**Small humanoid robot for contest use**

**Who and why**
- A university robot club enters one new two-legged robot in each season's contest.
- It needs a small, radio-controlled humanoid that walks, turns, waves, and gets up after a fall.
- The club writes its own motions and does its own repairs between bouts.

**Targets**
- 20 driven axes: four in each arm, six in each leg.
- No payload; hands and head are not needed.
- Mass at most 2.5 kg.
- Height at most 450 mm, legs straight, aerial included.
- Each foot within 150 × 75 mm.
- Short-term joint torque of 2 N m sideways at each hip and 1.3 N m at each knee. The frame must take the same without permanent bending.
- Half an hour of walking on a 7.4 V supply, to suit the club's chargers.

**Use**
- Indoors, dry, 10 to 30 °C, smooth level floor.
- Gets up unaided from its front or its back.
- When switched off in a squat, it stays upright without a stand.
- One switch stops every drive. A fall on the back must not operate it.
- Motion sets change in under a minute, without tools.
- A failed joint drive is replaced in 20 minutes with hand tools.

**Must accept**
- The club's processor board: 46 × 38 mm, 5 V, 16 timed outputs, on two 2 × 12 pin rows at 2.54 mm pitch, 38.1 mm apart.
- The club's radio receiver: 33 × 24 × 12.5 mm, 5 V, two output leads.

**Volume and cost**
- One robot a year.
- At most €4,000 for parts and making, tooling included.

**Maker**
- A small robotics workshop with access to general machining, plastics, casting, sheet-metal, composites and printing suppliers, electronics assemblers and model-shop dealers.

The designer's answer:

**What one leg has to hold**

Twenty axes in 2.5 kg leave 125 g per axis for drive, frame and everything else. The next size of hobby servo above standard weighs about 150 g, so twenty of them come to 3 kg before there is a frame. I use the standard size, 41 × 20 mm in plan and 55 to 60 g. My own gear units would need development that €4,000 and one robot a year cannot pay for.

Standing upright on one leg is the worst steady case. I allow 2.0 kg in all, with 0.46 kg in each leg below the hip's roll axis, and put the hips 79 mm apart. The standing hip then holds 1.08 kg × 9.81 × 39.5 mm + 0.46 kg × 9.81 × 79 mm = 0.78 N m. I take about a third of stall torque as a servo's steady rating. A 1.3 N m servo is good for 0.45 N m, which is too little. The hip roll gets a 2 N m type rated at 0.67 N m, so standing upright on one leg is for moments only. I estimate the heating mean of a walk at 0.6 N m, still to be tested.

At the ankle, the toe sets the limit. It lies 72 mm ahead of the axis, so the robot tips when the ankle gives 19.6 N × 72 mm = 1.41 N m. That is beyond the 1.3 N m type, so the ankles also get 2 N m servos. The soles are about 130 × 64 mm.

Rising from the squat, each knee lies 65 mm off the line from hip to ankle and carries half of 1.55 kg: 0.775 kg × 9.81 × 65 mm = 0.49 N m. A 1.3 N m servo does that for the second it takes, and turns at 460 deg/s against 375. Knees, hip pitch and hip yaw use it.

The arms have 2 N m servos. Their tips are 152 mm from the shoulder, so two arms push 2 × 2 / 0.152 = 26 N for moments, against a weight of 19.6 N.

**Crossing the roll and pitch axes**

Stacking a roll servo over a pitch servo puts their axes at least 2 × 19.9 = 39.8 mm apart, even with the short ends of the cases facing. At hip and ankle together that adds 80 mm, and the robot would stand 477 mm high. So I put the two servos one behind the other with their axes crossing. One folded bracket holds all eight lugs, and the cases close it into a box. With straight legs the roof is then at 344 mm and the aerial's tip at 397 mm.

Thigh and shin are L-shaped, with the knee 32 and 34 mm off the strips, so that the leg folds deeply. Hip and ankle units meet at about 118° of knee bend, and the controller has to stop there.

The servos have no brakes. In the squat an unpowered hip unit sinks onto a tongue on the ankle bracket. The tongue reaches 33 mm ahead of the ankle axis, by my estimate some 15 mm past the mass centre.

**One sheet for the frame**

At one robot a year, a mould or die for each bracket would use up the price. Printed nylon needs no tool, but at about 1.7 GPa against 70 GPa a cheek needs (70/1.7)^(1/3) = 3.5 times the thickness for equal bending stiffness, about 4 mm. I choose 5052 aluminium, 1.2 mm thick and 2 mm at the hip yokes, laser-cut and folded. It makes 24 different shapes with no tooling, and it bends at an inside radius equal to its thickness without trouble.

M2 would get only three turns of thread in 1.2 mm. Screws therefore run into tapped bars and rings bonded behind the sheet, into loose nuts, or into clinch nuts where covers come off. Thigh and shin are each two halves lapped at the front, because a U 46 mm wide and over 60 mm deep would close on the brake's punch.

The leg strips are 20 mm wide with 8 mm lightening holes. Their section modulus there is 1.2 × (20³ − 8³) / (6 × 20) = 75 mm³, so 2 N m gives 27 MPa and the knee's 1.3 N m gives 17 MPa.

The hip yoke's web is weaker, because it carries the roll torque in torsion. Alone and in 1.2 mm sheet, it would twist about 5° over 34 mm at 0.78 N m. With this yoke folded from 2 mm sheet and a 3 mm plate screwed under its web, that comes to about 0.25°. The yoke is 0.8 mm taller than the foot's, so that the thigh's horn keeps its room under the web. At the foot the 5 mm ABS sole does this work; it is cut from plate and tapped.

**Forks, horns and pivots**

Fourteen joints are forks held on both sides: a horn on the servo's spline, and opposite it a 3 × 7 × 3 mm flanged ball bearing. I put the horn outside the cheek, with its hub reaching through. This sets the cheek 2.8 mm nearer the servo's own bearing than a horn in between would, and the hub centres it. A stock horn's 10 mm hub won't pass the 8 mm hole, so these fourteen are turned from 6061 and broached. The two at the hip rolls have a hub 0.8 mm longer and a disc as much thinner, to suit the 2 mm cheek. That costs money, so shoulder pitch, arm yaw and hip yaw keep bought horns and hang on the servo's bearings alone.

**Power, boards and leads**

I estimate 4 A for the servos when walking and 0.4 A for the logic. Half an hour takes 2.2 Ah, all that the 7.4 V, 2,200 mAh lithium pack of 105 g holds. It lies low in the chest on a tray. A closed plate of flame-retardant ABS separates it from the control board's solder side and leaves 3 mm over the strap for swelling.

With every servo stalled, the current is 18 × 2 + 2 × 2.6 = 41 A. I split it over two rails, each with a 20 A fuse and a transistor switch. The rocker switch carries only 0.4 A of logic current and turns both rails on, so it stops every drive. Barriers 6 mm high stand above the rocker.

The club's processor times 16 servos, and a logic chip on my board times the other four. Motions live on a small memory card that plugs in through the back cover, with one pin way blanked so that it fits one way up only. The receiver is taped to the roof.

Ten servo leads are plugged in at each open side of the chest. A cable tie round each hip yaw servo takes the limbs' pull off the plugs.

**Building and mending it**

Bearings, bars, rings and standoffs go into their brackets on the bench. The pelvis is filled from below upward: yaw servos, gyros, tray, pack, guard, board. The chest with its shoulder servos goes over it. Each leg is built from the sole up and lifted into its hip yoke, then the arms follow. At every fork the cheek slides over the spline, the horn goes on from outside, and the pivot screw closes the joint. A servo comes out the same way in reverse, but most leads also have to be freed from their ties.

**Check against the brief**

- 20 axes, four per arm and six per leg: met.
- Mass: about 2.0 kg by estimate against 2.5 kg; the servos are 12 × 57 + 6 × 55 + 2 × 60 = 1,134 g. Met, to be confirmed on the scales.
- Height: met, 397 mm against 450 mm.
- Feet: met, about 130 × 64 mm within 150 × 75 mm.
- 2 N m at the hip and 1.3 N m at the knee: the servos' stall torques just equal them, but their voltage isn't stated. The makers must confirm them at 7.4 V, or stronger types are needed. Behind the 3 mm plate's rear screws, a few millimetres of the hip yoke's web work alone. In 1.2 mm sheet they would see 3 × 2,000 / (20 × 1.2²) = 208 MPa of shear, and the sheet yields at about 110 MPa, so that part would hold only to about 1 N m. The yoke's 2 mm sheet brings the shear to 3 × 2,000 / (20 × 2²) = 75 MPa, and 96 MPa between the screw holes. The controller can't stand in for this, because the hip roll servos don't report their angle. The hip's cross bracket, at an estimated 167 MPa for 2 N m against a yield of about 190 MPa, and the knee are to be tested.
- Half an hour at 7.4 V: not shown, since 2.2 Ah / 4.4 A = 0.50 h leaves the cells no reserve. A larger pack must be fitted, or a lower current measured.
- Walking, turning and waving at 10 to 30 °C: to be tested.
- Getting up unaided: to be tested.
- Upright when switched off: to be tested, since it rests on an estimated mass centre.
- One switch, safe in a fall on the back: met on a flat floor, with the barriers 1 mm above the rocker.
- Motion change in under a minute without tools: met, by swapping the plug-in card by hand.
- Processor board and receiver: both fit, on two 2 × 12 sockets 38.1 mm apart and a two-lead header.
- Drive change in 20 minutes: to be tested; the ankle leads and the shoulder pitch servos inside the chest are the slow ones.
- €4,000: not costed; quotes are needed before release.

Some weak spots stay open. The hip yaw servo's own bearings take the 0.78 N m tilting moment on one leg, and 2 N m at a hip roll stall. Their permissible load has to be found, or a support bearing added. The arm yokes have no second plate, and a full 2 N m stall puts 3 × 2,000 / (26 × 1.2²) = 160 MPa of shear in the shoulder yoke's web and 208 MPa in the narrower elbow yoke's, both above a yield of about 110 MPa. Both need 2 mm sheet, with horns to suit, which gives 58 and 75 MPa; until then the controller must cut arm stalls short. The receiver's leads pass outside the back and are exposed in a fall; a guard over them has still to be drawn. Changing the pack means taking off the card and the back cover with its six screws.

design.py (build123d, millimetres) builds the pieces and their assembly, and ends with product, the parts list, where each made piece names the folder of its shop programs. Its other words: bodies: what moves as one, the first standing still; joins: how the copies of a body hold; joints: a tree, each at 0 in the pose drawn; flexible: thin and springy; cables: drawn only; order: each copy with the way it comes from, and how far; show: about six seconds of the product at work; yearly: how many are made in a year; spec: the ratings, loads, sizes and flows of such a product; drives: what moves each axis; tools: tool points with their payload; balances: it walks, flies, swims or balances. Part 1 of 3:

FILE: design.py
"""Small servo biped with 20 axes, squatting: four in each arm and six in each leg. Its left side is +x."""

from collections import namedtuple
from math import cos, radians, sin, tan

from build123d import *


# Sheet
T = 1.2  # all brackets and covers but the hip yokes
BEND = 1.2  # inside radius
STRIP = 20  # width at horns and bearings
CORNER = 2
LIGHT = 8  # lightening holes
M2, M2_CLEAR, M3, M3_CLEAR = 2, 2.2, 3, 3.4
M25, M25_CLEAR = 2.5, 2.9

# The sheet is too thin for a full thread, so screws run into nuts, horns or posts with threadlocker, and dry into the ABS soles
# Nut bars and nut rings are bonded to their brackets on the bench, with their own screws as the jig
BAR_W, BAR_T = 6, 3  # two M3 for a pair of lugs
RING, RING_T, RING_GAP = 15, 2, 6.2  # four M2 on the horn's square; the spline slides in through the gap
NUT_AF, NUT_T = 4, 1.6  # M2
CLINCH_D, CLINCH_SHANK, CLINCH_BODY = 4.2, 0.9, (6.3, 1.5)  # M2.5, where covers come off

# Standard-size servo: z is the output, z = 0 the underside of the lugs, and the case's long end is -x
CASE_L, CASE_W = 41, 20
SHAFT_OFF = 9.6  # output from the middle of the case
CASE_DOWN, CASE_UP = 27, 9.5
BOSS_D, BOSS_TOP = 13, 11
LUG_L, LUG_W, LUG_T, LUG_HOLE = 54.5, 18.5, 2.5, 3.2
LUG_PITCH = (48, 10)
LUG_SLIT = 1.3  # each lug hole is open toward the end
SPLINE_D, SPLINE_ROOT, SPLINE_TEETH, SPLINE_TOP = 5.9, 5.3, 25, 14.5  # 25T servo spline
SHAFT_FOOT = 7
GEAR_RING = (13, 10)  # raised ring over the first gears: from the output, and across
LEAD_Z, GROMMET = -9, 0.8
NEAR, FAR = CASE_L / 2 - SHAFT_OFF, -CASE_L / 2 - SHAFT_OFF
LUG_HOLES = [(-SHAFT_OFF + i * LUG_PITCH[0] / 2, j * LUG_PITCH[1] / 2) for i in (-1, 1) for j in (-1, 1)]
PLAY, LIP_PLAY = 0.3, 0.5  # between a case and its neighbour, and the cut edges under its lugs

# Horns
HORN_D, HORN_HOLE, HORN_SQUARE = 20, 8, 10
HORN_FOOT = BOSS_TOP + PLAY
HORN_T = 5.5
HORN_FACE, HORN_SEAT = 17.5, 15.7  # where a link hangs on the servo alone, the horn lies between the two
CHEEK = SPLINE_TOP + 0.2  # a fork's cheek slides over the spline, and the horn goes on outside it
FORK_HORN_FACE, FORK_HORN_SEAT = CHEEK + T + HORN_T, 19
FORK_HUB_D = HORN_HOLE - 0.2  # centres the cheek; no stock horn has a hub so long and thin, so this one is turned and broached
HORN_BORE, HORN_RECESS = 3.2, 6.4  # for the centre screw and its head
HORN_SINK, HORN_SINK_D = 0.8, 4.3  # for the four screw heads in a fork's horn
HORN_CHAMFER = 0.4
PILOT_D = 5.2  # flat-bottomed, for the blind spline: its floor is the shoulder that the shaft's end bears on
RELIEF_D, RELIEF_W = 6.1, 0.8  # groove at that floor, in which the broach runs out
HORN_HOLES = [(i * HORN_SQUARE / 2, j * HORN_SQUARE / 2) for i in (-1, 1) for j in (-1, 1)]

# Rear pivot: flanged ball bearing F683ZZ on a clinched M3 standoff
BEARING_D, BEARING_W, FLANGE_D, FLANGE_T, INNER_RING_D = 7, 3, 8.1, 0.8, 4.3
BEARING_SEAT = 7.02  # reamed; the ring is set in with retaining compound on the bench, flange outside
PIVOT_D, PIVOT_L = 4.2, 3
STOP_D, STOP_BORE, STOP_T = 10, 4.12, 1.5  # a washer on the standoff stops the cheek before it can leave the ring inward
LEAD_IN = 0.3
PIVOT_CHEEK = PIVOT_L + BEARING_W - FLANGE_T - T  # from a holder's inside to the fork's inside

# Servo holders
HOLDER_HALF = 29.5  # from the middle of the case to the outside of an end wall
ARM_FLOOR = CASE_DOWN + 1.8  # room for screw heads under the case
LEG_FLOOR = CASE_DOWN + 0.5
HOLDER_NEAR, HOLDER_END = HOLDER_HALF - SHAFT_OFF, HOLDER_HALF + SHAFT_OFF

# Arms
SHOULDER_REACH, SHOULDER_YOKE_W = 28, 26
ELBOW_REACH = 26
YOKE_IN = CHEEK + ARM_FLOOR + PIVOT_CHEEK
YOKE_LUG = YOKE_IN / 2 - CHEEK  # lugs from the middle of the yoke
ARM_YAW_BACK = 4  # yaw axis behind the middle of the shoulder yoke
WALL_PAIR = -24  # a further pair of holes in a holder's end walls
UPPER_ARM = HOLDER_END + T + ARM_FLOOR + HORN_FACE

# Legs; sizes across are those of the left leg, from its roll axes
HIP_X = 39.5
HIP_YAW_BACK = 8  # yaw axis behind the pitch axis
ROLL_REACH = 37
HIP_SHEET = (2, 2)  # thickness and inside radius of a hip yoke; at 2 N m, thinner sheet would yield behind the hip plate
HIP_REACH = ROLL_REACH + HIP_SHEET[0] - T  # its web's underside stays where a thinner one's would be, clear of the thigh's horn
ROLL_HOLES = (15, 27)
WEB_SCREWS_Y = (-5, 47)  # through a roll yoke's web
HIP_PLATE_T, HIP_PLATE_Y = 3, (10.5, 49.7)  # under the hip yoke's web, behind the sweep of the thigh's horn
CROSS_IN = CASE_W / 2 + PLAY
PITCH_LUG, ROLL_LUG = CROSS_IN + T, CROSS_IN + CASE_DOWN
CROSS_W, CROSS_RIB_END, CROSS_FLANGE = 17, 32, (8, -32)  # the walls' width; the end of the long lip; top and bottom of the front flange
SQUAT_REST = 33  # tongue ahead of the ankle axis, on which the hip unit lies when the power is off
ROLL_FRONT, ROLL_REAR = -CROSS_IN - PIVOT_CHEEK, ROLL_LUG + CHEEK
LEG_INNER, LEG_OUTER = PITCH_LUG - LEG_FLOOR - PIVOT_CHEEK, PITCH_LUG + CHEEK
THIGH_WEB, THIGH_DEEP = 62.5, 28
THIGH_HOLES = (19, 33, 47)
KNEE_SIDE = 13.5  # knee axis from the thigh's web
THIGH_L, THIGH_OFF = THIGH_WEB + KNEE_SIDE, 32
KNEE_SCREWS = [(x, z) for x in (-32, -8) for z in (-22, -10)]  # in the knee servo's frame
SHIN_L, SHIN_OFF = 67, 34
SHIN_WEB, SHIN_WEB_TOP = SHIN_L + 14, 8
SHIN_WEB_MID = ((LEG_INNER + LEG_OUTER) / 2, (SHIN_WEB_TOP - STRIP / 2) / 2)
SHIN_WEB_PITCH = 13
SHIN_SCREWS = [(SHIN_WEB_MID[0] + i * SHIN_WEB_PITCH / 2, SHIN_WEB_MID[1] + j * 5) for i in (-1, 1) for j in (-1, 1)]
SHIN_HOLES = [(24, 0), (38, 0), (52, 0), (SHIN_L, 2), (SHIN_L, 17)]
SOLE_T = 5
SOLE = [(-22, -72), (20, -72), (34, -25), (34, 42), (22, 58), (-14, 58), (-21, 8), (-30, -47)]  # heel
SOLE_SCREWS = [(x, y) for y in WEB_SCREWS_Y for x in (-5, 5)]

THIGH_DROP, SHIN_DROP = 31, 13  # strips below the level, going forward
ARM_POSE = {1: (22, 5, 24, 18), -1: (20, 8, 8, 43)}  # swing, spread, twist, elbow


def ahead(along, up, drop):
    """Where a point of a sloping leg link lies from the link's own axis."""
    a = radians(drop)
    return Vector(0, -along * cos(a) - up * sin(a), -along * sin(a) + up * cos(a))


HIP_TO_KNEE, ANKLE_TO_KNEE = ahead(THIGH_L, -THIGH_OFF, THIGH_DROP), ahead(SHIN_L, SHIN_OFF, SHIN_DROP)
KNEE_BEND = round(HIP_TO_KNEE.get_angle(-ANKLE_TO_KNEE))  # from a straight leg
HIP_Y = -SHAFT_OFF - HIP_YAW_BACK
HIP_Z = SOLE_T + ROLL_REACH + ANKLE_TO_KNEE.Z - HIP_TO_KNEE.Z

# Torso: z = 0 is the underside of the pelvis
PELVIS_Z = HIP_Z + HIP_REACH + HORN_FACE
CHEST_W, CHEST_D, CHEST_H, CHEST_CUT = 103, 64, 98, 11
ROOF = 89
INSIDE = CHEST_D / 2 - T
PELVIS_W, PELVIS_H = 99, 12
PELVIS_SCREWS = [(x, 7) for x in (-39, 39)]
CHEST_HOLES = [(x, 21) for x in (-39, 39)]
SHOULDER_X, SHOULDER_Z = 40, ROOF - 14.5  # lugs and axis of the pitch servos
CHEST_SCREWS_X, ROOF_SCREWS_X, ROOF_SCREWS_Y = (20.5, 34.3), (19, 33.3), 25
AERIAL_AT = (-30.5, 17.5)
AERIAL_BASE, AERIAL_L, AERIAL_TIP = 10, 43, 5
RECEIVER = (12.5, 33, 24)
RECEIVER_Y = 6.5
RECEIVER_BAY = (9, 11)  # depth and height of its two servo sockets
TAPE_T = 1

# Inside the torso
POSTS = [(x, y) for x in (-24.5, 24.5) for y in (-21, 21)]
LOW_POST, HIGH_POST = 10, 25
BATTERY = (42, 57, 21)
TRAY, TRAY_NOTCH = (56, BATTERY[1]), (6, 32)  # the gyros' and ankles' leads come up through the notches
TRAY_Z = T + LOW_POST
STRAP_W, STRAP_T = 12, 1
RIBBON_W, RIBBON_T, RIBBON_X = 10, 0.3, 13
GYRO = (22, 15, 6)
BOARD, BOARD_T = (76, 60), 1.6
GUARD_Z = TRAY_Z + T + HIGH_POST  # 3 above the strap, so that the pack can swell by a tenth
GUARD_T, GUARD_CHAMFER = 1.6, 0.6
GUARD_BOSS_D, GUARD_BOSS_H = 7, 2.4  # they carry the board, whose solder tails end 1 above the plate
BOARD_Z = GUARD_Z + GUARD_T + GUARD_BOSS_H
DECK = BOARD_Z + BOARD_T
PITCH, PIN, PIN_GRIP, PIN_HOLE = 2.54, 0.64, 0.62, 1  # 2.54 mm pin headers, and the contacts that grip them
STACK_Y = -PITCH  # middle of the processor board and the servo headers
HEADER_X = 30  # back of the servo headers' bars: so far in that the rib of a plug turned over meets the board's edge
SERVO_WAYS, RECEIVER_WAYS = 10, 2
RECEIVER_HEADER_Y = STACK_Y + (SERVO_WAYS + RECEIVER_WAYS) * PITCH / 2
SENSOR_AT, SENSOR_WAYS = (35.5, -22.8), 5  # the accelerometer's header
HEADER_BACK = 1.5  # from the bar to the first row of tails
PLUG_L, PLUG_RIB = 14, (0.7, 1)  # J-type servo plug, with its rib beside the pulse core
SOCKET_X, SOCKET_WAYS, SOCKET_H, CONTACT = 19.05, 12, 8.5, 1.1
PROCESSOR = (46, 38)
POWER_AT, POWER_PITCH, POWER_HOLE = (30.5, 21), 7.2, 2.7  # XT60PW-M
POWER_LUGS, POWER_SLOT = [(6, -6.75), (6, 6.75)], (1.7, 0.6)  # its two mounting lugs, from the pins
FUSES_AT, FUSE_TAILS, FUSE_HOLE = [(12.7, 26), (-12.7, 26)], (9.92, 3.4), 1.78  # Keystone 3568 holders for mini blade fuses
FUSE_NOTCH = (20, 22.5, 3.5)  # in the shoulder mounts' lower corners, where a fuse lifts out: to x, from y, and high
SWITCH_PADS = [(-23, 27.5), (-25.5, 27.5)]
SWITCH_CUT, SWITCH_Z = (19.2, 13), ROOF - 14  # cut-out of a 21 x 15 rocker switch
CARTRIDGE, CARTRIDGE_WAYS, CARTRIDGE_DOWN = (18, 22), 3, 8
CARTRIDGE_PINS = ("+5V", "SDA", "SCL", None, "GND", "GND")  # lower row, then upper; the key way has no pin, and is blanked in the socket
CARTRIDGE_Z = DECK + PITCH
CORE = 1.3  # one core of a flat servo lead
HIP_TIE, HIP_TIE_Z = (3.6, 1.2, (6.4, 4.6, 6.2)), 17  # width, thickness and head; round a hip yaw servo, it takes the limbs' pull off the plugs
LEG_TIE = (2.5, 1, (5, 3.6, 4.7))
ANKLE_LEADS_Y, LEAD_NOTCH = 7.5, (5, 11)  # where they come up through the pelvis
VENT_D = 12
VENTS = [(x, z) for x in (-30, -15, 0, 15, 30) for z in (5, 21, 38, 59) if (x, z) != (0, 38)]

# JST side-entry sockets, facing the right side; back and mouth are measured from the tails
Jst = namedtuple("Jst", "ways pitch ends back mouth high pin hole plug at")
BALANCE_JST = Jst(3, 2.5, 4.9, 2.3, 9.2, 6.1, 0.64, 0.95, 7.8, (-31, 22.5))  # S3B-XH-A
GYRO_JST = Jst(5, 2, 3.9, 1.35, 6.25, 4.8, 0.5, 0.75, 6.8, (-31.5, -23))  # S5B-PH-K

X, Y, Z = Vector(1, 0, 0), Vector(0, 1, 0), Vector(0, 0, 1)
BASE = (Align.CENTER, Align.CENTER, Align.MIN)
HANG = (Align.CENTER, Align.CENTER, Align.MAX)
FRONT = Plane((0, 0, 0), x_dir=(1, 0, 0), z_dir=(0, -1, 0))  # sketch in x and z


def at_x(x):
    """Sketch plane in y and z."""
    return Plane.YZ.offset(x)


def at_y(y):
    """Sketch plane in x and z; it faces -y."""
    return FRONT.offset(-y)


def folded(plane, *corners, sheet=(T, BEND)):
    """Section of folded sheet. Its outside runs through the corners, turning left at each."""
    thick, bend = sheet
    outside = [Vector(c) for c in corners]
    across = [Z.cross((b - a).normalized()) * thick for a, b in zip(outside, outside[1:])]
    inside = [p + before + after for p, before, after in zip(outside, [Vector(), *across], [*across, Vector()])]
    with BuildSketch(plane) as section:
        with BuildLine():
            for points, radius in ((outside, bend + thick), (inside, bend)):
                start = points[0]
                for before, corner in zip(points, points[1:-1]):
                    run = Line(start, corner + (before - corner).normalized() * radius)
                    start = JernArc(run @ 1, run % 1, radius, 90) @ 1
                Line(start, points[-1])
            Line(outside[0], inside[0])
            Line(outside[-1], inside[-1])
        make_face()
    return section.sketch


def holes(plane, d, centres):
    """Round holes of one size."""
    with BuildSketch(plane) as sketch:
        with Locations(*centres):
            Circle(d / 2)
    return sketch.sketch


def horn_face(plane, centre=(0, 0)):
    """The 8 mm hole and the four screw holes that meet a horn."""
    with BuildSketch(plane) as sketch:
        with Locations(centre):
            Circle(HORN_HOLE / 2)
            with Locations(*HORN_HOLES):
                Circle(M2_CLEAR / 2)
    return sketch.sketch


SPLINE_CORNERS = [Vector((SPLINE_ROOT if k % 2 else SPLINE_D) / 2, 0).rotate(Axis.Z, k * 180 / SPLINE_TEETH) for k in range(2 * SPLINE_TEETH)]


def spline(plane):
    """Section of the 25-tooth output spline."""
    with BuildSketch(plane) as sketch:
        Polygon(*SPLINE_CORNERS, align=None)
    return sketch.sketch


def chest_outline(plane):
    """Octagon of the chest's front and back."""
    x, top, low = CHEST_W / 2, ROOF - BEND - T, ROOF - CHEST_H
    half = [(x - CHEST_CUT, low), (x, low + CHEST_CUT), (x, ROOF - CHEST_CUT - 1), (x - CHEST_CUT, top), (x - CHEST_CUT, ROOF)]
    with BuildSketch(plane) as sketch:
        Polygon(*half, *[(-u, v) for u, v in reversed(half)], align=None)
        fillet(sketch.vertices().filter_by_position(Axis.Y, low, top - 1), CORNER)
    return sketch.sketch


CHEST_SCREWS = [(s * x, SHOULDER_Z) for s in (-1, 1) for x in CHEST_SCREWS_X] + PELVIS_SCREWS
ROOF_SCREWS = [(s * x, j * ROOF_SCREWS_Y) for j in (-1, 1) for s in (-1, 1) for x in ROOF_SCREWS_X]


# ---------------------------------------------------------------- torso

def make_chest_shell():
    with BuildPart() as shell:
        extrude(folded(Plane.YZ, (CHEST_D / 2 - T, ROOF), (-CHEST_D / 2, ROOF), (-CHEST_D / 2, ROOF - CHEST_H)), amount=CHEST_W / 2, both=True)
        extrude(chest_outline(FRONT), amount=CHEST_D, both=True, mode=Mode.INTERSECT)
        extrude(holes(at_y(-INSIDE), M25_CLEAR, CHEST_SCREWS + CHEST_HOLES), amount=T, mode=Mode.SUBTRACT)
        extrude(holes(Plane.XY.offset(ROOF), M25_CLEAR, ROOF_SCREWS), amount=-T, mode=Mode.SUBTRACT)
        extrude(holes(Plane.XY.offset(ROOF), M3_CLEAR, [AERIAL_AT]), amount=-T, mode=Mode.SUBTRACT)
    return shell.part


def make_back_cover():
    with BuildPart() as cover:
        extrude(chest_outline(at_y(CHEST_D / 2)), amount=T)
        extrude(holes(at_y(CHEST_D / 2), M25_CLEAR, CHEST_SCREWS), amount=T, mode=Mode.SUBTRACT)
        extrude(holes(at_y(CHEST_D / 2), VENT_D, VENTS), amount=T, mode=Mode.SUBTRACT)
        with BuildSketch(at_y(CHEST_D / 2)):  # switch and cartridge
            with Locations((0, SWITCH_Z)):
                Rectangle(*SWITCH_CUT)
            with Locations((0, CARTRIDGE_Z)):
                RectangleRounded(CARTRIDGE_WAYS * PITCH + 2, 2 * PITCH + 2, 1)
        extrude(amount=T, mode=Mode.SUBTRACT)
    return cover.part


def make_shoulder_mount():
    """Carries a shoulder pitch servo and ties the chest's front, roof and back. x = 0 is the robot's middle."""
    floor, top, lip = SHOULDER_X - LEG_FLOOR - T, ROOF - T - SHOULDER_Z, CASE_L / 2 + LIP_PLAY
    tab_x, (notch_x, notch_y, notch_h) = (ROOF_SCREWS_X[0] - 4, ROOF_SCREWS_X[1] + 4), FUSE_NOTCH
    with BuildPart() as mount:
        corners = [(SHOULDER_X, lip), (SHOULDER_X, INSIDE), (floor, INSIDE), (floor, -INSIDE), (SHOULDER_X, -INSIDE), (SHOULDER_X, -lip)]
        extrude(folded(Plane.XY, *corners), amount=STRIP / 2, both=True)
        extrude(folded(at_x(tab_x[0]), (INSIDE, 0), (INSIDE, top), (lip, top)), amount=tab_x[1] - tab_x[0], dir=(1, 0, 0))
        extrude(folded(at_x(tab_x[0]), (-lip, top), (-INSIDE, top), (-INSIDE, 0)), amount=tab_x[1] - tab_x[0], dir=(1, 0, 0))
        with Locations(*[(0, j * INSIDE, -STRIP / 2) for j in (-1, 1)]):
            Box(2 * notch_x, 2 * (INSIDE - notch_y), notch_h, align=BASE, mode=Mode.SUBTRACT)
        roots = mount.edges().filter_by_position(Axis.Z, notch_h - STRIP / 2 - 0.01, notch_h - STRIP / 2 + 0.01)
        fillet(roots.filter_by(lambda edge: abs(edge.length - T) < 0.01), 1)
        extrude(holes(FRONT, CLINCH_D, [(x, 0) for x in CHEST_SCREWS_X]), amount=INSIDE, both=True, mode=Mode.SUBTRACT)
        extrude(holes(Plane.XY.offset(top), CLINCH_D, [p for p in ROOF_SCREWS if p[0] > 0]), amount=-T, mode=Mode.SUBTRACT)
        extrude(holes(at_x(SHOULDER_X), M3_CLEAR, [(x + SHAFT_OFF, y) for x, y in LUG_HOLES]), amount=-T, mode=Mode.SUBTRACT)
        extrude(holes(at_x(floor), LIGHT, [(y, 0) for y in (-16, 0, 16)]), amount=T, mode=Mode.SUBTRACT)
    return mount.part


def make_pelvis():
    """Channel between the chest's front and back; the hip yaw servos stand in its notches."""
    with BuildPart() as pelvis:
        extrude(folded(Plane.YZ, (-INSIDE, PELVIS_H), (-INSIDE, 0), (INSIDE, 0), (INSIDE, PELVIS_H)), amount=PELVIS_W / 2, both=True)
        fillet(pelvis.edges().filter_by(Axis.Y).group_by(Axis.Z)[-1], CORNER)
        with BuildSketch():
            with Locations((-HIP_X - 2, 0), (HIP_X + 2, 0)):
                RectangleRounded(CASE_W + 2 * LIP_PLAY + 4, CASE_L + 2 * LIP_PLAY, 0.6)
            with Locations(*[(s * (HIP_X - CASE_W / 2), ANKLE_LEADS_Y) for s in (-1, 1)]):
                RectangleRounded(2 * LEAD_NOTCH[0], LEAD_NOTCH[1], CORNER)
        extrude(amount=T, mode=Mode.SUBTRACT)
        extrude(holes(Plane.XY, M3_CLEAR, [(s * HIP_X + y, x + SHAFT_OFF) for s in (-1, 1) for x, y in LUG_HOLES]), amount=T, mode=Mode.SUBTRACT)
        extrude(holes(Plane.XY, M3_CLEAR, POSTS), amount=T, mode=Mode.SUBTRACT)
        extrude(holes(Plane.XY, LIGHT, [(x, y) for x in (-13, 0, 13) for y in (-20, 20)]), amount=T, mode=Mode.SUBTRACT)
        extrude(holes(FRONT, CLINCH_D, PELVIS_SCREWS), amount=INSIDE, both=True, mode=Mode.SUBTRACT)
    return pelvis.part


def make_battery_tray():
    with BuildPart() as tray:
        with BuildSketch():
            RectangleRounded(*TRAY, 3)
            with Locations(*POSTS):
                Circle(M3_CLEAR / 2, mode=Mode.SUBTRACT)
            with GridLocations(TRAY[0], 0, 2, 1):
                RectangleRounded(2 * TRAY_NOTCH[0], TRAY_NOTCH[1], CORNER, mode=Mode.SUBTRACT)
            with GridLocations(13, 13, 3, 4):
                Circle(LIGHT / 2, mode=Mode.SUBTRACT)
        extrude(amount=T)
    return tray.part


def make_battery_guard():
    """Closed insulating plate between the pack and the control board's solder side. It lies on the high posts, under the board's own screws."""
    with BuildPart() as guard:
        with BuildSketch():
            RectangleRounded(*BOARD, 3)
        extrude(amount=GUARD_T)
        chamfer(guard.faces().sort_by(Axis.Z)[0].edges(), GUARD_CHAMFER)  # leads the pack in
        extrude(holes(Plane.XY.offset(GUARD_T), GUARD_BOSS_D, POSTS), amount=GUARD_BOSS_H)
        extrude(holes(Plane.XY, M3_CLEAR, POSTS), amount=GUARD_T + GUARD_BOSS_H, mode=Mode.SUBTRACT)
    return guard.part


# ---------------------------------------------------------------- arms

def holder_section(floor):
    """A C that wraps a servo's bottom and ends, and turns in under its lugs."""
    near, far, low = HOLDER_NEAR, -HOLDER_END, -floor - T
    return folded(FRONT, (FAR - LIP_PLAY, 0), (far, 0), (far, low), (near, low), (near, 0), (NEAR + LIP_PLAY, 0))


def make_arm_holder():
    """In its servo's frame. Floor and end walls carry the horn's hole square, so that two holders screw together."""
    with BuildPart() as holder:
        extrude(holder_section(ARM_FLOOR), amount=STRIP / 2, both=True)
        extrude(holes(Plane.XY, M3_CLEAR, LUG_HOLES), amount=-T, mode=Mode.SUBTRACT)
        floor = Plane.XY.offset(-ARM_FLOOR)
        extrude(holes(floor, PIVOT_D, [(0, 0)]), amount=-T, mode=Mode.SUBTRACT)
        extrude(holes(floor, M2_CLEAR, HORN_HOLES), amount=-T, mode=Mode.SUBTRACT)
        extrude(holes(floor, LIGHT, [(-2 * SHAFT_OFF, 0)]), amount=-T, mode=Mode.SUBTRACT)
        with BuildSketch(Plane.YZ):
            with Locations((0, -YOKE_LUG - ARM_YAW_BACK)):
                with PolarLocations(Vector(HORN_HOLES[0]).length, 8):
                    Circle(M2_CLEAR / 2)
            with Locations(*[(j * HORN_SQUARE / 2, WALL_PAIR) for j in (-1, 1)]):
                Circle(M2_CLEAR / 2)
        extrude(amount=HOLDER_END, both=True, mode=Mode.SUBTRACT)
    return holder.part


def arm_yoke(width, reach):
    """Its web lies on a horn at z = 0; the next servo's horn meets the cheek at +y, its bearing the other."""
    side, end = YOKE_IN / 2 + T, reach + STRIP / 2
    with BuildPart() as yoke:
        extrude(folded(Plane.YZ, (-side, end), (-side, 0), (side, 0), (side, end)), amount=width / 2, both=True)
        with BuildSketch(FRONT):
            Polygon((width / 2, 0), (width / 2, 8), (STRIP / 2, reach), (-STRIP / 2, reach), (-width / 2, 8), (-width / 2, 0), align=None)
            with Locations((0, reach)):
                Circle(STRIP / 2)
        extrude(amount=side, both=True, mode=Mode.INTERSECT)
        extrude(horn_face(Plane.XY), amount=T, mode=Mode.SUBTRACT)
        extrude(horn_face(at_y(side), (0, reach)), amount=T, mode=Mode.SUBTRACT)
        extrude(holes(at_y(-side), BEARING_SEAT, [(0, reach)]), amount=-T, mode=Mode.SUBTRACT)
    return yoke.part


def make_shoulder_yoke():
    return arm_yoke(SHOULDER_YOKE_W, SHOULDER_REACH)


def make_elbow_yoke():
    return arm_yoke(STRIP, ELBOW_REACH)


# ---------------------------------------------------------------- legs

def roll_yoke(sheet, reach):
    """Fork of a hip or, upside down, of a foot. The origin is where roll and pitch axes cross."""
    thick = sheet[0]
    front, rear = ROLL_FRONT - T, ROLL_REAR + thick  # the bearing's flange lies on the front, whatever the sheet
    with BuildPart() as yoke:
        extrude(folded(Plane.YZ, (rear, -STRIP / 2), (rear, reach), (front, reach), (front, -STRIP / 2), sheet=sheet), amount=STRIP / 2, both=True)
        with BuildSketch(FRONT):
            Rectangle(STRIP, reach, align=(Align.CENTER, Align.MIN))
            Circle(STRIP / 2)
            with Locations(*[(0, z) for z in ROLL_HOLES]):
                Circle(LIGHT / 2, mode=Mode.SUBTRACT)
        extrude(amount=rear, both=True, mode=Mode.INTERSECT)
        extrude(horn_face(at_y(rear)), amount=thick, mode=Mode.SUBTRACT)
        extrude(holes(at_y(front), BEARING_SEAT, [(0, 0)]), amount=-thick, mode=Mode.SUBTRACT)
        web = Plane.XY.offset(reach)
        extrude(horn_face(web, (0, HIP_YAW_BACK)), amount=-thick, mode=Mode.SUBTRACT)
        extrude(holes(web, LIGHT, [(0, 22), (0, 34)]), amount=-thick, mode=Mode.SUBTRACT)
        extrude(holes(web, M2_CLEAR, SOLE_SCREWS), amount=-thick, mode=Mode.SUBTRACT)
    return yoke.part


def make_roll_yoke():
    """Foot."""
    return roll_yoke((T, BEND), ROLL_REACH)


def make_hip_yoke():
    return roll_yoke(HIP_SHEET, HIP_REACH)


def make_hip_plate():
    """Carries the roll servo's torque along a hip yoke's web to the yaw horn, as the sole does at the foot."""
    front, rear = HIP_PLATE_Y
    with BuildPart() as plate:
        with BuildSketch():
            with Locations((0, (front + rear) / 2)):
                RectangleRounded(STRIP, rear - front, CORNER)
            with Locations((0, HIP_YAW_BACK)):
                Circle(HORN_HOLE / 2, mode=Mode.SUBTRACT)
                with Locations(*HORN_HOLES[1::2]):
                    Circle(M2_CLEAR / 2, mode=Mode.SUBTRACT)
            with Locations(*SOLE_SCREWS[2:]):
                Circle(M2 / 2, mode=Mode.SUBTRACT)
        extrude(amount=HIP_PLATE_T)
    return plate.part


def cross_bracket(rest):
    """Holds a pitch servo (output +x) and a roll servo (output +y) by all their lugs, with their axes crossing.
    The cases close it into a box, so that the torques pass along its two end walls."""
    near, far, back = HOLDER_NEAR, -HOLDER_END, PITCH_LUG - LEG_FLOOR - T
    near_lip, far_lip, half, (end, low) = NEAR + LIP_PLAY, FAR - LIP_PLAY, CROSS_W / 2, CROSS_FLANGE
    with BuildPart() as bracket:
        corners = [(PITCH_LUG, near_lip), (PITCH_LUG, near), (back, near), (back, far), (PITCH_LUG, far), (PITCH_LUG, far_lip)]
        extrude(folded(FRONT, *corners), amount=half, both=True)
        extrude(folded(Plane.YZ, (0, far), (ROLL_LUG, far), (ROLL_LUG, far_lip)), amount=half, both=True)
        extrude(folded(Plane.YZ, (ROLL_LUG, near_lip), (ROLL_LUG, near), (0, near)), amount=half, both=True)
        if rest:
            with BuildSketch(Plane.XY.offset(far)):
                RectangleRounded(CROSS_W, 2 * SQUAT_REST, CORNER)
            extrude(amount=T)
        fillet(bracket.edges().filter_by(Axis.Z).filter_by(lambda e: abs(e.center().X + half) + abs(abs(e.center().Y) - half) < 0.01), 5)
        extrude(folded(FRONT, (0, far), (PITCH_LUG, far), (PITCH_LUG, far_lip)), amount=CROSS_RIB_END, dir=(0, 1, 0))
        extrude(folded(Plane.XY.offset(low), (back, 0), (back, -CROSS_IN - T), (end, -CROSS_IN - T)), amount=end - low, dir=(0, 0, 1))
        fillet(bracket.edges().filter_by(Axis.Y).filter_by(lambda e: abs(e.center().X - end) < 0.01 and e.center().Y < -CROSS_IN), 5)
        lugs = [(y, x) for x, y in LUG_HOLES]
        extrude(holes(at_x(PITCH_LUG), M3_CLEAR, lugs), amount=-T, mode=Mode.SUBTRACT)
        extrude(holes(at_y(ROLL_LUG), M3_CLEAR, lugs), amount=T, mode=Mode.SUBTRACT)
        for plane in (at_x(back), at_y(-CROSS_IN)):
            extrude(holes(plane, PIVOT_D, [(0, 0)]), amount=T, mode=Mode.SUBTRACT)
            extrude(holes(plane, LIGHT, [(0, -z) for z in (12, 23)]), amount=T, mode=Mode.SUBTRACT)
    return bracket.part


def make_cross_bracket_a():
    """Left hip."""
    return cross_bracket(rest=False)


def make_cross_bracket_b():
    """Right hip."""
    return other_hand(make_cross_bracket_a())


def make_cross_bracket_c():
    """Right ankle, upside down."""
    return cross_bracket(rest=True)


def make_cross_bracket_d():
    """Left ankle, upside down."""
    return other_hand(make_cross_bracket_c())


def leg_half(web, outer, lap_end=LEG_OUTER - BEND):
    """Section of one side of a thigh or shin: a strip, and a flange toward the other side."""
    start = STRIP / 2  # the brake can't close a U this deep, so two halves lap at the web
    if outer:
        return folded(Plane.XY, (LEG_INNER + BEND, -web), (LEG_OUTER + T, -web), (LEG_OUTER + T, start))
    return folded(Plane.XY, (LEG_INNER - T, start), (LEG_INNER - T, T - web), (lap_end, T - web))


def other_hand(part, plane=Plane.YZ):
    with BuildPart() as mirrored:
        add(mirror(part, plane, mode=Mode.PRIVATE))
    return mirrored.part


def thigh_half(outer):
    """The hip pitch axis is x, and the strip runs along -y."""
    half = STRIP / 2
    with BuildPart() as thigh:
        extrude(leg_half(THIGH_WEB, outer, PITCH_LUG), amount=THIGH_DEEP, both=True)
        with BuildSketch(Plane.YZ):
            Polygon((0, half), (-THIGH_WEB, half), (-THIGH_WEB, -THIGH_DEEP), (8 - THIGH_WEB, -THIGH_DEEP), (16 - THIGH_WEB, -half), (0, -half), align=None)
            Circle(half)
            with Locations(*[(-y, 0) for y in THIGH_HOLES]):
                Circle(LIGHT / 2, mode=Mode.SUBTRACT)
        extrude(amount=LEG_OUTER + T, both=True, mode=Mode.INTERSECT)
        if outer:
            extrude(horn_face(at_x(LEG_OUTER)), amount=T, mode=Mode.SUBTRACT)
        else:
            extrude(holes(at_x(LEG_INNER), BEARING_SEAT, [(0, 0)]), amount=-T, mode=Mode.SUBTRACT)
        extrude(holes(at_y(-THIGH_WEB), M2_CLEAR, [(PITCH_LUG + z, -THIGH_OFF - x) for x, z in KNEE_SCREWS]), amount=-2 * T, mode=Mode.SUBTRACT)
    return thigh.part


def make_thigh_outer_left():
    return thigh_half(outer=True)


def make_thigh_inner_left():
    return thigh_half(outer=False)


def make_thigh_outer_right():
    return other_hand(make_thigh_outer_left())


def make_thigh_inner_right():
    return other_hand(make_thigh_inner_left())


def make_knee_holder_left():
    """In the knee servo's frame; the flange at +y is screwed to the thigh's web."""
    low, (x0, z0), (x1, z1) = -LEG_FLOOR - T, KNEE_SCREWS[0], KNEE_SCREWS[-1]
    with BuildPart() as holder:
        extrude(holder_section(LEG_FLOOR), amount=STRIP / 2, both=True)
        extrude(folded(at_x(x0 - 4), (0, low), (KNEE_SIDE, low), (KNEE_SIDE, z1 + 4)), amount=x1 - x0 + 8, dir=(1, 0, 0))
        extrude(holes(at_y(KNEE_SIDE), M2_CLEAR, KNEE_SCREWS), amount=T, mode=Mode.SUBTRACT)
        extrude(holes(Plane.XY, M3_CLEAR, LUG_HOLES), amount=-T, mode=Mode.SUBTRACT)
        extrude(holes(Plane.XY.offset(low), PIVOT_D, [(0, 0)]), amount=T, mode=Mode.SUBTRACT)
        extrude(holes(Plane.YZ, LIGHT, [(0, -11)]), amount=HOLDER_END, both=True, mode=Mode.SUBTRACT)
    return holder.part


def make_knee_holder_right():
    return other_hand(make_knee_holder_left(), Plane.XZ)


def shin_half(outer):
    """The ankle pitch axis is x; the strip runs along -y and turns up to the knee."""
    half, axes = STRIP / 2, [(0, 0), (-SHIN_L, SHIN_OFF)]
    with BuildPart() as shin:
        extrude(leg_half(SHIN_WEB, outer), amount=SHIN_OFF + half, both=True)
        with BuildSketch(Plane.YZ) as side:
            Polygon((0, half), (half - SHIN_L, half), (half - SHIN_L, SHIN_OFF), (-half - SHIN_L, SHIN_OFF), (2 * T + BEND + 0.5 - SHIN_WEB, SHIN_WEB_TOP),
                    (-SHIN_WEB, SHIN_WEB_TOP), (-SHIN_WEB, -half), (0, -half), align=None)
            fillet(side.vertices().sort_by_distance((half - SHIN_L, half, 0))[0], 6)
            with Locations(*axes):
                Circle(half)
            with Locations(*[(-y, z) for y, z in SHIN_HOLES]):
                Circle(LIGHT / 2, mode=Mode.SUBTRACT)
        extrude(amount=LEG_OUTER + T, both=True, mode=Mode.INTERSECT)
        if outer:
            for centre in axes:
                extrude(horn_face(at_x(LEG_OUTER), centre), amount=T, mode=Mode.SUBTRACT)
        else:
            extrude(holes(at_x(LEG_INNER), BEARING_SEAT, axes), amount=-T, mode=Mode.SUBTRACT)
        web = at_y(-SHIN_WEB)
        extrude(holes(web, LIGHT, [(SHIN_WEB_MID[0] + k * SHIN_WEB_PITCH, SHIN_WEB_MID[1]) for k in (-1, 0, 1)]), amount=-2 * T, mode=Mode.SUBTRACT)
        extrude(holes(web, M2_CLEAR, SHIN_SCREWS), amount=-2 * T, mode=Mode.SUBTRACT)
    return shin.part


def make_shin_outer_left():
    return shin_half(outer=True)


def make_shin_inner_left():
    return shin_half(outer=False)


def make_shin_outer_right():
    return other_hand(make_shin_outer_left())


def make_shin_inner_right():
    return other_hand(make_shin_inner_left())


def make_sole():
    """Drawn as the left one; turned over, it is the right one."""
    with BuildPart() as sole:
        with BuildSketch() as plate:
            Polygon(*SOLE, align=None)
            fillet(plate.vertices(), CORNER)
            with Locations(*SOLE_SCREWS):
                Circle(M2 / 2, mode=Mode.SUBTRACT)
            with Locations([(Vector(SOLE_SCREWS[0]) + Vector(SOLE_SCREWS[-1])) / 2]):
                SlotOverall(38, 14, rotation=90, mode=Mode.SUBTRACT)  # under the yoke's web
        extrude(amount=SOLE_T / 2, both=True)
    return sole.part


def make_nut_bar():
    with BuildPart() as bar:
        with BuildSketch():
            SlotCenterToCenter(LUG_PITCH[1], BAR_W, rotation=90)
            with GridLocations(0, LUG_PITCH[1], 1, 2):
                Circle(M3 / 2, mode=Mode.SUBTRACT)
        extrude(amount=BAR_T)
    return bar.part


def make_nut_ring():
    """Open toward +x."""
    with BuildPart() as ring:
        with BuildSketch() as plate:
            RectangleRounded(RING, RING, (RING - HORN_SQUARE) / 2)
            Circle(HORN_HOLE / 2, mode=Mode.SUBTRACT)
            Rectangle(RING, RING_GAP, align=(Align.MIN, Align.CENTER), mode=Mode.SUBTRACT)
            fillet(plate.vertices().group_by(Axis.X)[-1].sort_by_distance((0, 0, 0))[:2], 1)  # lead-in
            with Locations(*HORN_HOLES):
                Circle(M2 / 2, mode=Mode.SUBTRACT)
        extrude(amount=RING_T)
    return ring.part


def fork_horn(cheek):
    """In its servo's frame. The disc lies outside a fork's cheek, and the hub reaches through it to the 25T spline.
    The centre screw draws the socket's flat floor onto the shaft's end: 16 mm2, or 100 MPa at 1 N m on the screw."""
    disc, teeth_end = CHEEK + cheek, SPLINE_TOP - RELIEF_W
    with BuildPart() as horn:
        with BuildSketch(Plane.XZ) as half:
            Polygon((PILOT_D / 2, HORN_FOOT), (FORK_HUB_D / 2, HORN_FOOT), (FORK_HUB_D / 2, disc), (HORN_D / 2, disc), (HORN_D / 2, FORK_HORN_FACE),
                    (HORN_RECESS / 2, FORK_HORN_FACE), (HORN_RECESS / 2, FORK_HORN_SEAT), (HORN_BORE / 2, FORK_HORN_SEAT),
                    (HORN_BORE / 2, SPLINE_TOP), (RELIEF_D / 2, SPLINE_TOP), (RELIEF_D / 2, teeth_end), (PILOT_D / 2, teeth_end), align=None)
            chamfer(half.vertices().group_by(Axis.X)[-1], HORN_CHAMFER)
            chamfer(half.vertices().group_by(Axis.Y)[0].sort_by(Axis.X)[-1], LEAD_IN)
        revolve(axis=Axis.Z)
        extrude(spline(Plane.XY.offset(HORN_FOOT)), amount=teeth_end - HORN_FOOT, mode=Mode.SUBTRACT)
        with Locations(*[(x, y, FORK_HORN_FACE) for x, y in HORN_HOLES]):
            CounterBoreHole(M2_CLEAR / 2, HORN_SINK_D / 2, HORN_SINK)
    return horn.part


def make_fork_horn():
    return fork_horn(T)


def make_hip_roll_horn():
    """For the hip yoke's thicker cheek: its hub is longer, and its disc as much thinner."""
    return fork_horn(HIP_SHEET[0])


# ---------------------------------------------------------------- boards

def row(ways, pitch=PITCH):
    """Places of a header's pins, about its middle."""
    return [(k - (ways - 1) / 2) * pitch for k in range(ways)]


def header_tails(ways, rows, at=(0, 0), s=1):
    """Where an angled header's tails go through the board; its bar begins at x, on side s."""
    return [(s * (at[0] - HEADER_BACK - r * PITCH), at[1] + y) for y in row(ways) for r in range(rows)]


def socket_pins(at=(0, 0), s=1):
    return [(s * (at[0] + x), at[1] + y) for y in row(SOCKET_WAYS) for x in row(2)]


def jst_tails(jst):
    return [(jst.at[0], jst.at[1] + y) for y in row(jst.ways, jst.pitch)]


CARTRIDGE_GRID = [(x, r) for r in range(2) for x in row(CARTRIDGE_WAYS)]  # place across, and row from the control board up
CARTRIDGE_LIVE = [(x, r) for (x, r), net in zip(CARTRIDGE_GRID, CARTRIDGE_PINS) if net]
CARTRIDGE_HOLES = [(x, (0.5 - r) * PITCH) for x, r in CARTRIDGE_LIVE]
CARTRIDGE_TAILS = [(x, BOARD[1] / 2 - SOCKET_H - HEADER_BACK - r * PITCH) for x, r in CARTRIDGE_GRID]


def make_control_board():
    pins = header_tails(SENSOR_WAYS, 1, SENSOR_AT) + header_tails(RECEIVER_WAYS, 3, (HEADER_X, RECEIVER_HEADER_Y), -1) + CARTRIDGE_TAILS + SWITCH_PADS
    for s in (-1, 1):
        pins += header_tails(SERVO_WAYS, 3, (HEADER_X, STACK_Y), s) + socket_pins((SOCKET_X, STACK_Y), s)
    with BuildPart() as board:
        with BuildSketch():
            RectangleRounded(*BOARD, CORNER)
            with Locations(*POSTS):
                Circle(3.2 / 2, mode=Mode.SUBTRACT)
            with Locations(*pins):
                Circle(PIN_HOLE / 2, mode=Mode.SUBTRACT)
            for jst in (BALANCE_JST, GYRO_JST):
                with Locations(*jst_tails(jst)):
                    Circle(jst.hole / 2, mode=Mode.SUBTRACT)
            with Locations(*FUSES_AT):
                with GridLocations(*FUSE_TAILS, 2, 2):
                    Circle(FUSE_HOLE / 2, mode=Mode.SUBTRACT)
            with Locations(POWER_AT):
                with GridLocations(0, POWER_PITCH, 1, 2):
                    Circle(POWER_HOLE / 2, mode=Mode.SUBTRACT)
                with Locations(*POWER_LUGS):
                    SlotOverall(*POWER_SLOT, mode=Mode.SUBTRACT)
        extrude(amount=BOARD_T)
    return board.part


def make_cartridge():
    """Its origin is the middle of its pins."""
    with BuildPart() as board:
        with BuildSketch():
            with Locations((0, CARTRIDGE_DOWN)):
                RectangleRounded(*CARTRIDGE, CORNER)
            with Locations(*CARTRIDGE_HOLES):
                Circle(PIN_HOLE / 2, mode=Mode.SUBTRACT)
        extrude(amount=BOARD_T)
    return board.part


# ---------------------------------------------------------------- bought: servos, bearings and screws

def make_servo_case(labelled):
    """The black type has a label on its gear cover, the pale type a raised ring."""
    with BuildPart() as case:
        with BuildSketch(Plane.XY.offset(-CASE_DOWN)):
            with Locations((-SHAFT_OFF, 0)):
                RectangleRounded(CASE_L, CASE_W, 1.5)
        extrude(amount=CASE_DOWN + CASE_UP)
        with BuildSketch(FRONT):  # the gear cover steps down over the motor
            Polygon((FAR, CASE_UP - 3), (FAR + 5, CASE_UP - 3), (FAR + 7, CASE_UP), (FAR, CASE_UP), align=None)
        extrude(amount=CASE_W, both=True, mode=Mode.SUBTRACT)
        for z in (-2.5, 5 - CASE_DOWN):  # seams between lid, middle and floor
            with BuildSketch(Plane.XY.offset(z)):
                with Locations((-SHAFT_OFF, 0)):
                    Rectangle(CASE_L + 1, CASE_W + 1)
                    RectangleRounded(CASE_L - 0.5, CASE_W - 0.5, 1.25, mode=Mode.SUBTRACT)
            extrude(amount=0.3, mode=Mode.SUBTRACT)
        with BuildSketch():
            with Locations((-SHAFT_OFF, 0)):
                RectangleRounded(LUG_L, LUG_W, 1.5)
            with Locations(*LUG_HOLES):
                Circle(LUG_HOLE / 2, mode=Mode.SUBTRACT)
            with Locations((-SHAFT_OFF, 0)):
                with GridLocations(LUG_L, LUG_PITCH[1], 2, 2):
                    Rectangle(LUG_L - LUG_PITCH[0], LUG_SLIT, mode=Mode.SUBTRACT)
        extrude(amount=LUG_T)
        with BuildSketch(FRONT):  # ribs on the lugs
            Polygon((-SHAFT_OFF - LUG_L / 2 + 1, LUG_T), (LUG_L / 2 - SHAFT_OFF - 1, LUG_T), (NEAR, LUG_T + 2), (FAR, LUG_T + 2), align=None)
        extrude(amount=0.7, both=True)
        with Locations((0, 0, CASE_UP)):
            Cylinder(BOSS_D / 2, BOSS_TOP - CASE_UP, align=BASE)
        if labelled:
            with Locations((-16.5, 0, CASE_UP)):
                Box(11, 16, 0.3, align=HANG, mode=Mode.SUBTRACT)
        else:
            with BuildSketch(Plane.XY.offset(CASE_UP)):
                with Locations((-GEAR_RING[0], 0)):
                    Circle(GEAR_RING[1] / 2)
                    Circle(GEAR_RING[1] / 2 - 1, mode=Mode.SUBTRACT)
            extrude(amount=0.5)
        with Locations((0, 0, BOSS_TOP)):
            Hole(SPLINE_D / 2 + 0.1, BOSS_TOP - SHAFT_FOOT)
        with Locations((-SHAFT_OFF, 0, -CASE_DOWN)):
            with GridLocations(CASE_L - 5.5, CASE_W - 5.5, 2, 2):
                Cylinder(1.7, 1.2, align=BASE, mode=Mode.SUBTRACT)  # the case's own screws, with their heads sunk
                with Locations((0, 0, 1.2)):
                    Cylinder(1.4, 1, align=HANG)
                Box(1.8, 0.4, 0.8, align=BASE, mode=Mode.SUBTRACT)
                Box(0.4, 1.8, 0.8, align=BASE, mode=Mode.SUBTRACT)
        with Locations((NEAR, 0, LEAD_Z)):
            Box(2 * GROMMET, 3.4, 3 * CORE + 2)
    return case.part


def make_servo_output():
    with BuildPart() as output:
        with Locations((0, 0, SHAFT_FOOT)):
            Cylinder(SPLINE_D / 2 + 0.05, BOSS_TOP - SHAFT_FOOT, align=BASE)
        extrude(spline(Plane.XY.offset(BOSS_TOP)), amount=SPLINE_TOP - BOSS_TOP)
        with Locations((0, 0, SPLINE_TOP)):
            Hole(M3 / 2, 6)
    return output.part


def make_horn():
    with BuildPart() as disc:
        with Locations((0, 0, HORN_FACE)):
            Cylinder(HORN_D / 2, HORN_T, align=HANG)
        chamfer(disc.edges().filter_by(GeomType.CIRCLE), HORN_CHAMFER)
        with Locations((0, 0, HORN_FOOT)):
            Cylinder(5, HORN_FACE - HORN_T - HORN_FOOT, align=BASE)
        chamfer(disc.edges().sort_by(Axis.Z)[0], LEAD_IN)
        extrude(spline(Plane.XY.offset(HORN_FOOT)), amount=SPLINE_TOP - HORN_FOOT, mode=Mode.SUBTRACT)
        with Locations((0, 0, HORN_FACE)):
            CounterBoreHole(HORN_BORE / 2, HORN_RECESS / 2, HORN_FACE - HORN_SEAT, HORN_FACE - SPLINE_TOP)
            with Locations(*HORN_HOLES):
                Hole(M2 / 2)
    return disc.part


def make_bearing_outer():
    """F683ZZ with its shields; the flange is on top."""
    with BuildPart() as ring:
        Cylinder(BEARING_D / 2, BEARING_W, align=BASE)
        chamfer(ring.edges().sort_by(Axis.Z)[0], LEAD_IN)
        with Locations((0, 0, BEARING_W)):
            Cylinder(FLANGE_D / 2, FLANGE_T, align=HANG)
        Hole(INNER_RING_D / 2 + 0.05)
        with Locations((0, 0, 0), (0, 0, BEARING_W)):
            Cylinder(3.1, 0.6, mode=Mode.SUBTRACT)
    return ring.part


def make_bearing_inner():
    with BuildPart() as ring:
        Cylinder(INNER_RING_D / 2, BEARING_W, align=BASE)
        Hole(M3 / 2)
    return ring.part


def make_pivot_standoff():
    with BuildPart() as standoff:
        Cylinder(PIVOT_D / 2, PIVOT_L, align=BASE)
        Hole(M3 / 2)
    return standoff.part


def make_stop_washer():
    with BuildPart() as washer:
        Cylinder(STOP_D / 2, STOP_T, align=BASE)
        Hole(STOP_BORE / 2)
    return washer.part


def make_screw(d, length):
    """M2: ISO 7045 pan head with a cross recess. Larger: ISO 7380 button head with a hexagon socket."""
    r, high, rim, top, key = {M2: (2, 1.6, 0.65, 1.15, 0), M25: (2.35, 1.4, 0.2, 0.95, 1.5), M3: (2.85, 1.65, 0.25, 1.2, 2)}[d]
    with BuildPart() as screw:
        with BuildSketch(Plane.XZ):
            with BuildLine():
                Polyline((top, high), (0, high), (0, -length), (0.38 * d, -length), (d / 2, 0.12 * d - length), (d / 2, 0), (r, 0), (r, rim))
                SagittaArc((top, high), (r, rim), 0.2)
            make_face()
        revolve(axis=Axis.Z)
        with BuildSketch(Plane.XY.offset(high)):
            if key:
                RegularPolygon(key / 2, 6, major_radius=False)
            else:
                Rectangle(r, d / 5)
                Rectangle(d / 5, r)
        extrude(amount=-0.6 * high, mode=Mode.SUBTRACT)
    return screw.part


def make_nut():
    """ISO 4032 M2."""
    with BuildPart() as nut:
        with BuildSketch():
            RegularPolygon(NUT_AF / 2, 6, major_radius=False)
            Circle(M2 / 2, mode=Mode.SUBTRACT)
        extrude(amount=NUT_T)
    return nut.part


def make_clinch_nut():
    """Its shank goes down into the sheet."""
    with BuildPart() as nut:
        Cylinder(CLINCH_BODY[0] / 2, CLINCH_BODY[1], align=BASE)
        Cylinder(CLINCH_D / 2, CLINCH_SHANK, align=HANG)
        Hole(M25 / 2)
    return nut.part


def make_post(length, stud=0):
    """M3 hexagon standoff, 5.5 across flats."""
    with BuildPart() as post:
        with BuildSketch():
            RegularPolygon(5.5 / 2, 6, major_radius=False, rotation=30)
        extrude(amount=length)
        with Locations((0, 0, length)):
            Hole(M3 / 2, 6 if stud else length)
        if stud:
            Cylinder(M3 / 2, stud, align=HANG)
    return post.part


# ---------------------------------------------------------------- bought: electrics

def make_receiver():
    with BuildPart() as receiver:
        Box(*RECEIVER, align=BASE)
        fillet(receiver.edges(), 1)
        with Locations((0, -RECEIVER[1] / 2, RECEIVER[2] / 2 + 2)):
            Box(6, 8, 14, mode=Mode.SUBTRACT)  # the crystal's socket
        with Locations((-RECEIVER[0] / 2, 0, RECEIVER[2] / 2), (RECEIVER[0] / 2, 0, RECEIVER[2] / 2)):
            Box(0.6, RECEIVER[1] - 6, RECEIVER[2] - 6, mode=Mode.SUBTRACT)  # label recesses
        with Locations((0, RECEIVER[1] / 2, RECEIVER_BAY[1])):
            Box(2 * PITCH + 0.2, 2 * RECEIVER_BAY[0], 3 * PITCH + 0.2, mode=Mode.SUBTRACT)
            with Locations(*[(x, -RECEIVER_BAY[0], z) for x in row(2) for z in row(3)]):
                Box(PIN, 12, PIN)
            with Locations(*[(x + (PLUG_RIB[0] - PITCH + 0.1) / 2, 0, 1.5 * PITCH) for x in row(2)]):
                Box(PLUG_RIB[0] + 0.3, 2 * RECEIVER_BAY[0], PLUG_RIB[1] + 0.2, align=BASE, mode=Mode.SUBTRACT)  # for the plugs' ribs
    return receiver.part


def make_crystal():
    """Plug-in crystal in its holder, in the receiver's frame."""
    with BuildPart() as crystal:
        with Locations((0, -RECEIVER[1] / 2, RECEIVER[2] / 2 + 2)):
            Box(8, 3, 20, align=(Align.CENTER, Align.MAX, Align.CENTER))
            fillet(crystal.edges().filter_by(Axis.Y), 1)
            Box(6.02, 4, 14, align=(Align.CENTER, Align.MIN, Align.CENTER))
    return crystal.part


def make_tape(size):
    with BuildPart() as tape:
        Box(size[0] - 2, size[1] - 2, TAPE_T, align=BASE)
    return tape.part


def make_aerial_base():
    with BuildPart() as base:
        Cylinder(3, AERIAL_BASE, align=BASE)
        Hole(M3 / 2)
    return base.part


def make_aerial():
    ball = AERIAL_L - AERIAL_TIP / 2
    with BuildPart() as aerial:
        with BuildSketch(Plane.XZ):
            Polygon((0, -4), (M3 / 2, -4), (M3 / 2, 0), (2.8, 0), (2.8, 7), (2.2, 10), (2.2, ball - 3), (1.5, ball - 2.5), (1.5, ball), (0, ball), align=None)
        revolve(axis=Axis.Z)
        with Locations((0, 0, ball)):
            Sphere(AERIAL_TIP / 2)
    return aerial.part


def make_battery():
    with BuildPart() as pack:
        Box(*BATTERY, align=BASE)
        fillet(pack.edges().filter_by(Axis.Y), CORNER)
    return pack.part

def make_strap():
    """Lengthwise round the battery and its tray, with its free end at the rear; z = 0 is the tray's underside."""
    long, high = BATTERY[1], BATTERY[2] + T
    with BuildPart() as strap:
        with BuildSketch(Plane.YZ) as loop:
            Rectangle(long, high, align=(Align.CENTER, Align.MIN))
            offset(amount=STRAP_T)
            Rectangle(long, high, align=(Align.CENTER, Align.MIN), mode=Mode.SUBTRACT)
            with Locations((long / 2 + STRAP_T, high / 2)):
                Rectangle(STRAP_T, high - 4, align=(Align.MIN, Align.CENTER))
        extrude(amount=STRAP_W / 2, both=True)
    return strap.part


def make_ribbon():
    """Taped on the pack, from whose rear top edge it hangs; the pack is drawn out by it."""
    with BuildPart() as ribbon:
        with BuildSketch(Plane.YZ):
            Polygon((-30, 0), (0, 0), (1.5, -20), (1.5 + RIBBON_T, -20), (RIBBON_T, RIBBON_T), (-30, RIBBON_T), align=None)
        extrude(amount=RIBBON_W / 2, both=True)
    return ribbon.part


def cable_tie(size, centres, radius, head_at):
    """Drawn tight round corners of one radius, with its tail cut off."""
    wide, thick, head = size
    with BuildSketch() as inside:
        Polygon(*centres, align=None)
        if radius:
            offset(amount=radius)
    with BuildPart() as tie:
        with BuildSketch():
            add(inside.sketch)
            offset(amount=thick)
            add(inside.sketch, mode=Mode.SUBTRACT)
        extrude(amount=wide / 2, both=True)
        with Locations(head_at):
            Box(*head, align=(Align.CENTER, Align.MAX, Align.CENTER))
    return tie.part


def make_hip_tie():
    """Round a hip yaw servo's case: it presses two stacks of three leads on the side at +x, and a stack of two on the other."""
    r, x, y = 1.5, CASE_W / 2, CASE_L / 2
    outer = [(x + 3 * CORE - r, STACK_Y + j * 2.5 * CORE) for j in (-1, 1)]
    inner = [(r - x - 2 * CORE, ANKLE_LEADS_Y + j * CORE) for j in (1, -1)]
    return cable_tie(HIP_TIE, [(x - r, r - y), *outer, (x - r, y - r), (r - x, y - r), *inner, (r - x, r - y)], r, (0, -y))


def make_leg_tie(leads):
    """Through two lightening holes of a strip: it presses a stack of leads on the web between them, on the face at y = 0."""
    web, stack = (THIGH_HOLES[2] - THIGH_HOLES[1] - LIGHT) / 2 + 0.2, 1.5 * CORE - 0.2
    return cable_tie(LEG_TIE, [(web, T), (-web, T), (-web, 0), (-stack, -leads * CORE), (stack, -leads * CORE), (web, 0)], 0, (0, -leads * CORE))


def make_gyro():
    with BuildPart() as gyro:
        Box(GYRO[0], GYRO[1], BOARD_T, align=BASE)
        with Locations((2, -3, BOARD_T)):
            Box(15.5, 7, GYRO[2] - BOARD_T, align=BASE)  # piezo sensor
        with Locations((4, 4, BOARD_T), (-3, 4, BOARD_T)):
            Box(5, 4, 1.6, align=BASE)
    return gyro.part


def make_angled_header(ways, rows):
    """Stands on the board at z = 0, with its pins toward +x."""
    with BuildPart() as header:
        Box(PITCH, ways * PITCH, rows * PITCH, align=(Align.MIN, Align.CENTER, Align.MIN))
        for r in range(rows):
            x, z, h = -HEADER_BACK - r * PITCH, (r + 0.5) * PITCH, PIN / 2
            with BuildSketch(*[at_y(y) for y in row(ways)]):
                Polygon((x - h, -3), (x + h, -3), (x + h, z - h), (PITCH + 6, z - h), (PITCH + 6, z + h), (x - h, z + h), align=None)
            extrude(amount=h, both=True)
    return header.part


def make_servo_plug():
    """Crimp housing along +x from its mouth, with its ways side by side in z and its rib on top."""
    thick = PITCH - 0.1
    with BuildPart() as plug:
        Box(PLUG_L, thick, 3 * PITCH, align=(Align.MIN, Align.CENTER, Align.CENTER))
        with Locations((0, thick / 2, 1.5 * PITCH)):
            Box(PLUG_L, *PLUG_RIB, align=(Align.MIN, Align.MAX, Align.MIN))
        with Locations(*[(0, 0, z) for z in row(3)]):
            Box(14, PIN_GRIP, PIN_GRIP, mode=Mode.SUBTRACT)
    return plug.part


JST_WALL, JST_FLOOR, JST_GRIP = 0.8, 1.5, 0.8  # the shroud round the plug and under its nose; the plug's finger flange


def jst_nose(jst, play=0):
    """Section of a plug, in y and z: the two ribs on top go in one way up only."""
    wide, thick = (jst.ways - 1) * jst.pitch + jst.ends - 2 * JST_WALL - 0.2, jst.high - 2 * JST_WALL - 0.2
    with BuildSketch(at_x(JST_FLOOR)) as nose:
        with Locations((0, jst.high / 2)):
            Rectangle(wide + play, thick + play)
            with GridLocations((jst.ways - 1) * jst.pitch, 0, 2, 1):
                Rectangle(0.8 + play, jst.high / 2, align=(Align.CENTER, Align.MIN))
    return nose.sketch


def make_jst_pins(jst):
    """The board is z = 0; the tails are at x = 0, and the pins point toward +x."""
    with BuildPart() as pins:
        with Locations(*[(-jst.pin / 2, y, (jst.high + jst.pin) / 2) for y in row(jst.ways, jst.pitch)]):
            Box(jst.pin, jst.pin, jst.high / 2 + 3, align=(Align.MIN, Align.CENTER, Align.MAX))
            Box(jst.mouth - 0.7, jst.pin, jst.pin, align=(Align.MIN, Align.CENTER, Align.MAX))
    return pins.part


def make_jst_socket(jst):
    """The shroud round the pins."""
    pins = make_jst_pins(jst)
    with BuildPart() as socket:
        with Locations((-jst.back, 0, 0)):
            Box(jst.back + jst.mouth, (jst.ways - 1) * jst.pitch + jst.ends, jst.high, align=(Align.MIN, Align.CENTER, Align.MIN))
        extrude(jst_nose(jst, 0.2), amount=jst.mouth, mode=Mode.SUBTRACT)
        add(pins, mode=Mode.SUBTRACT)
    return socket.part


def make_jst_plug(jst):
    """In its socket's frame."""
    with BuildPart() as plug:
        extrude(jst_nose(jst), amount=jst.plug)
        with Locations(*[(0, y, jst.high / 2) for y in row(jst.ways, jst.pitch)]):
            Box(jst.mouth - 0.7, jst.pin - 0.02, jst.pin - 0.02, align=(Align.MIN, Align.CENTER, Align.CENTER), mode=Mode.SUBTRACT)
        with Locations((JST_FLOOR + jst.plug, 0, jst.high / 2)):
            Box(JST_GRIP, (jst.ways - 1) * jst.pitch + jst.ends - 0.2, jst.high - 2 * JST_WALL, align=(Align.MIN, Align.CENTER, Align.CENTER))
    return plug.part


def make_accelerometer():
    """Chip on an adapter with a five-way socket, along +x from the socket's mouth."""
    with BuildPart() as module:
        Box(SOCKET_H, SENSOR_WAYS * PITCH, PITCH, align=(Align.MIN, Align.CENTER, Align.CENTER))
        with Locations((0, 0, PITCH / 2)):
            Box(13, SENSOR_WAYS * PITCH, 1, align=(Align.MIN, Align.CENTER, Align.MIN))
        with Locations((7, 0, PITCH / 2 + 1)):
            Box(8, 8, 3, align=BASE)
        with Locations(*[(0, y, 0) for y in row(SENSOR_WAYS)]):
            Box(14, PIN_GRIP, PIN_GRIP, mode=Mode.SUBTRACT)
    return module.part


def make_processor_socket():
    with BuildPart() as strip:
        Box(2 * PITCH, SOCKET_WAYS * PITCH, SOCKET_H, align=BASE)
        with Locations(*socket_pins()):
            Box(CONTACT, CONTACT, SOCKET_H, align=BASE, mode=Mode.SUBTRACT)
    return strip.part


def make_processor_contacts():
    with BuildPart() as contacts:
        with Locations(*socket_pins()):
            Box(CONTACT, CONTACT, SOCKET_H - 1, align=BASE)
            Box(0.25, 0.6, 3, align=HANG)
            with Locations((0, 0, SOCKET_H)):
                Box(PIN_GRIP, PIN_GRIP, 6.5, align=HANG, mode=Mode.SUBTRACT)
    return contacts.part
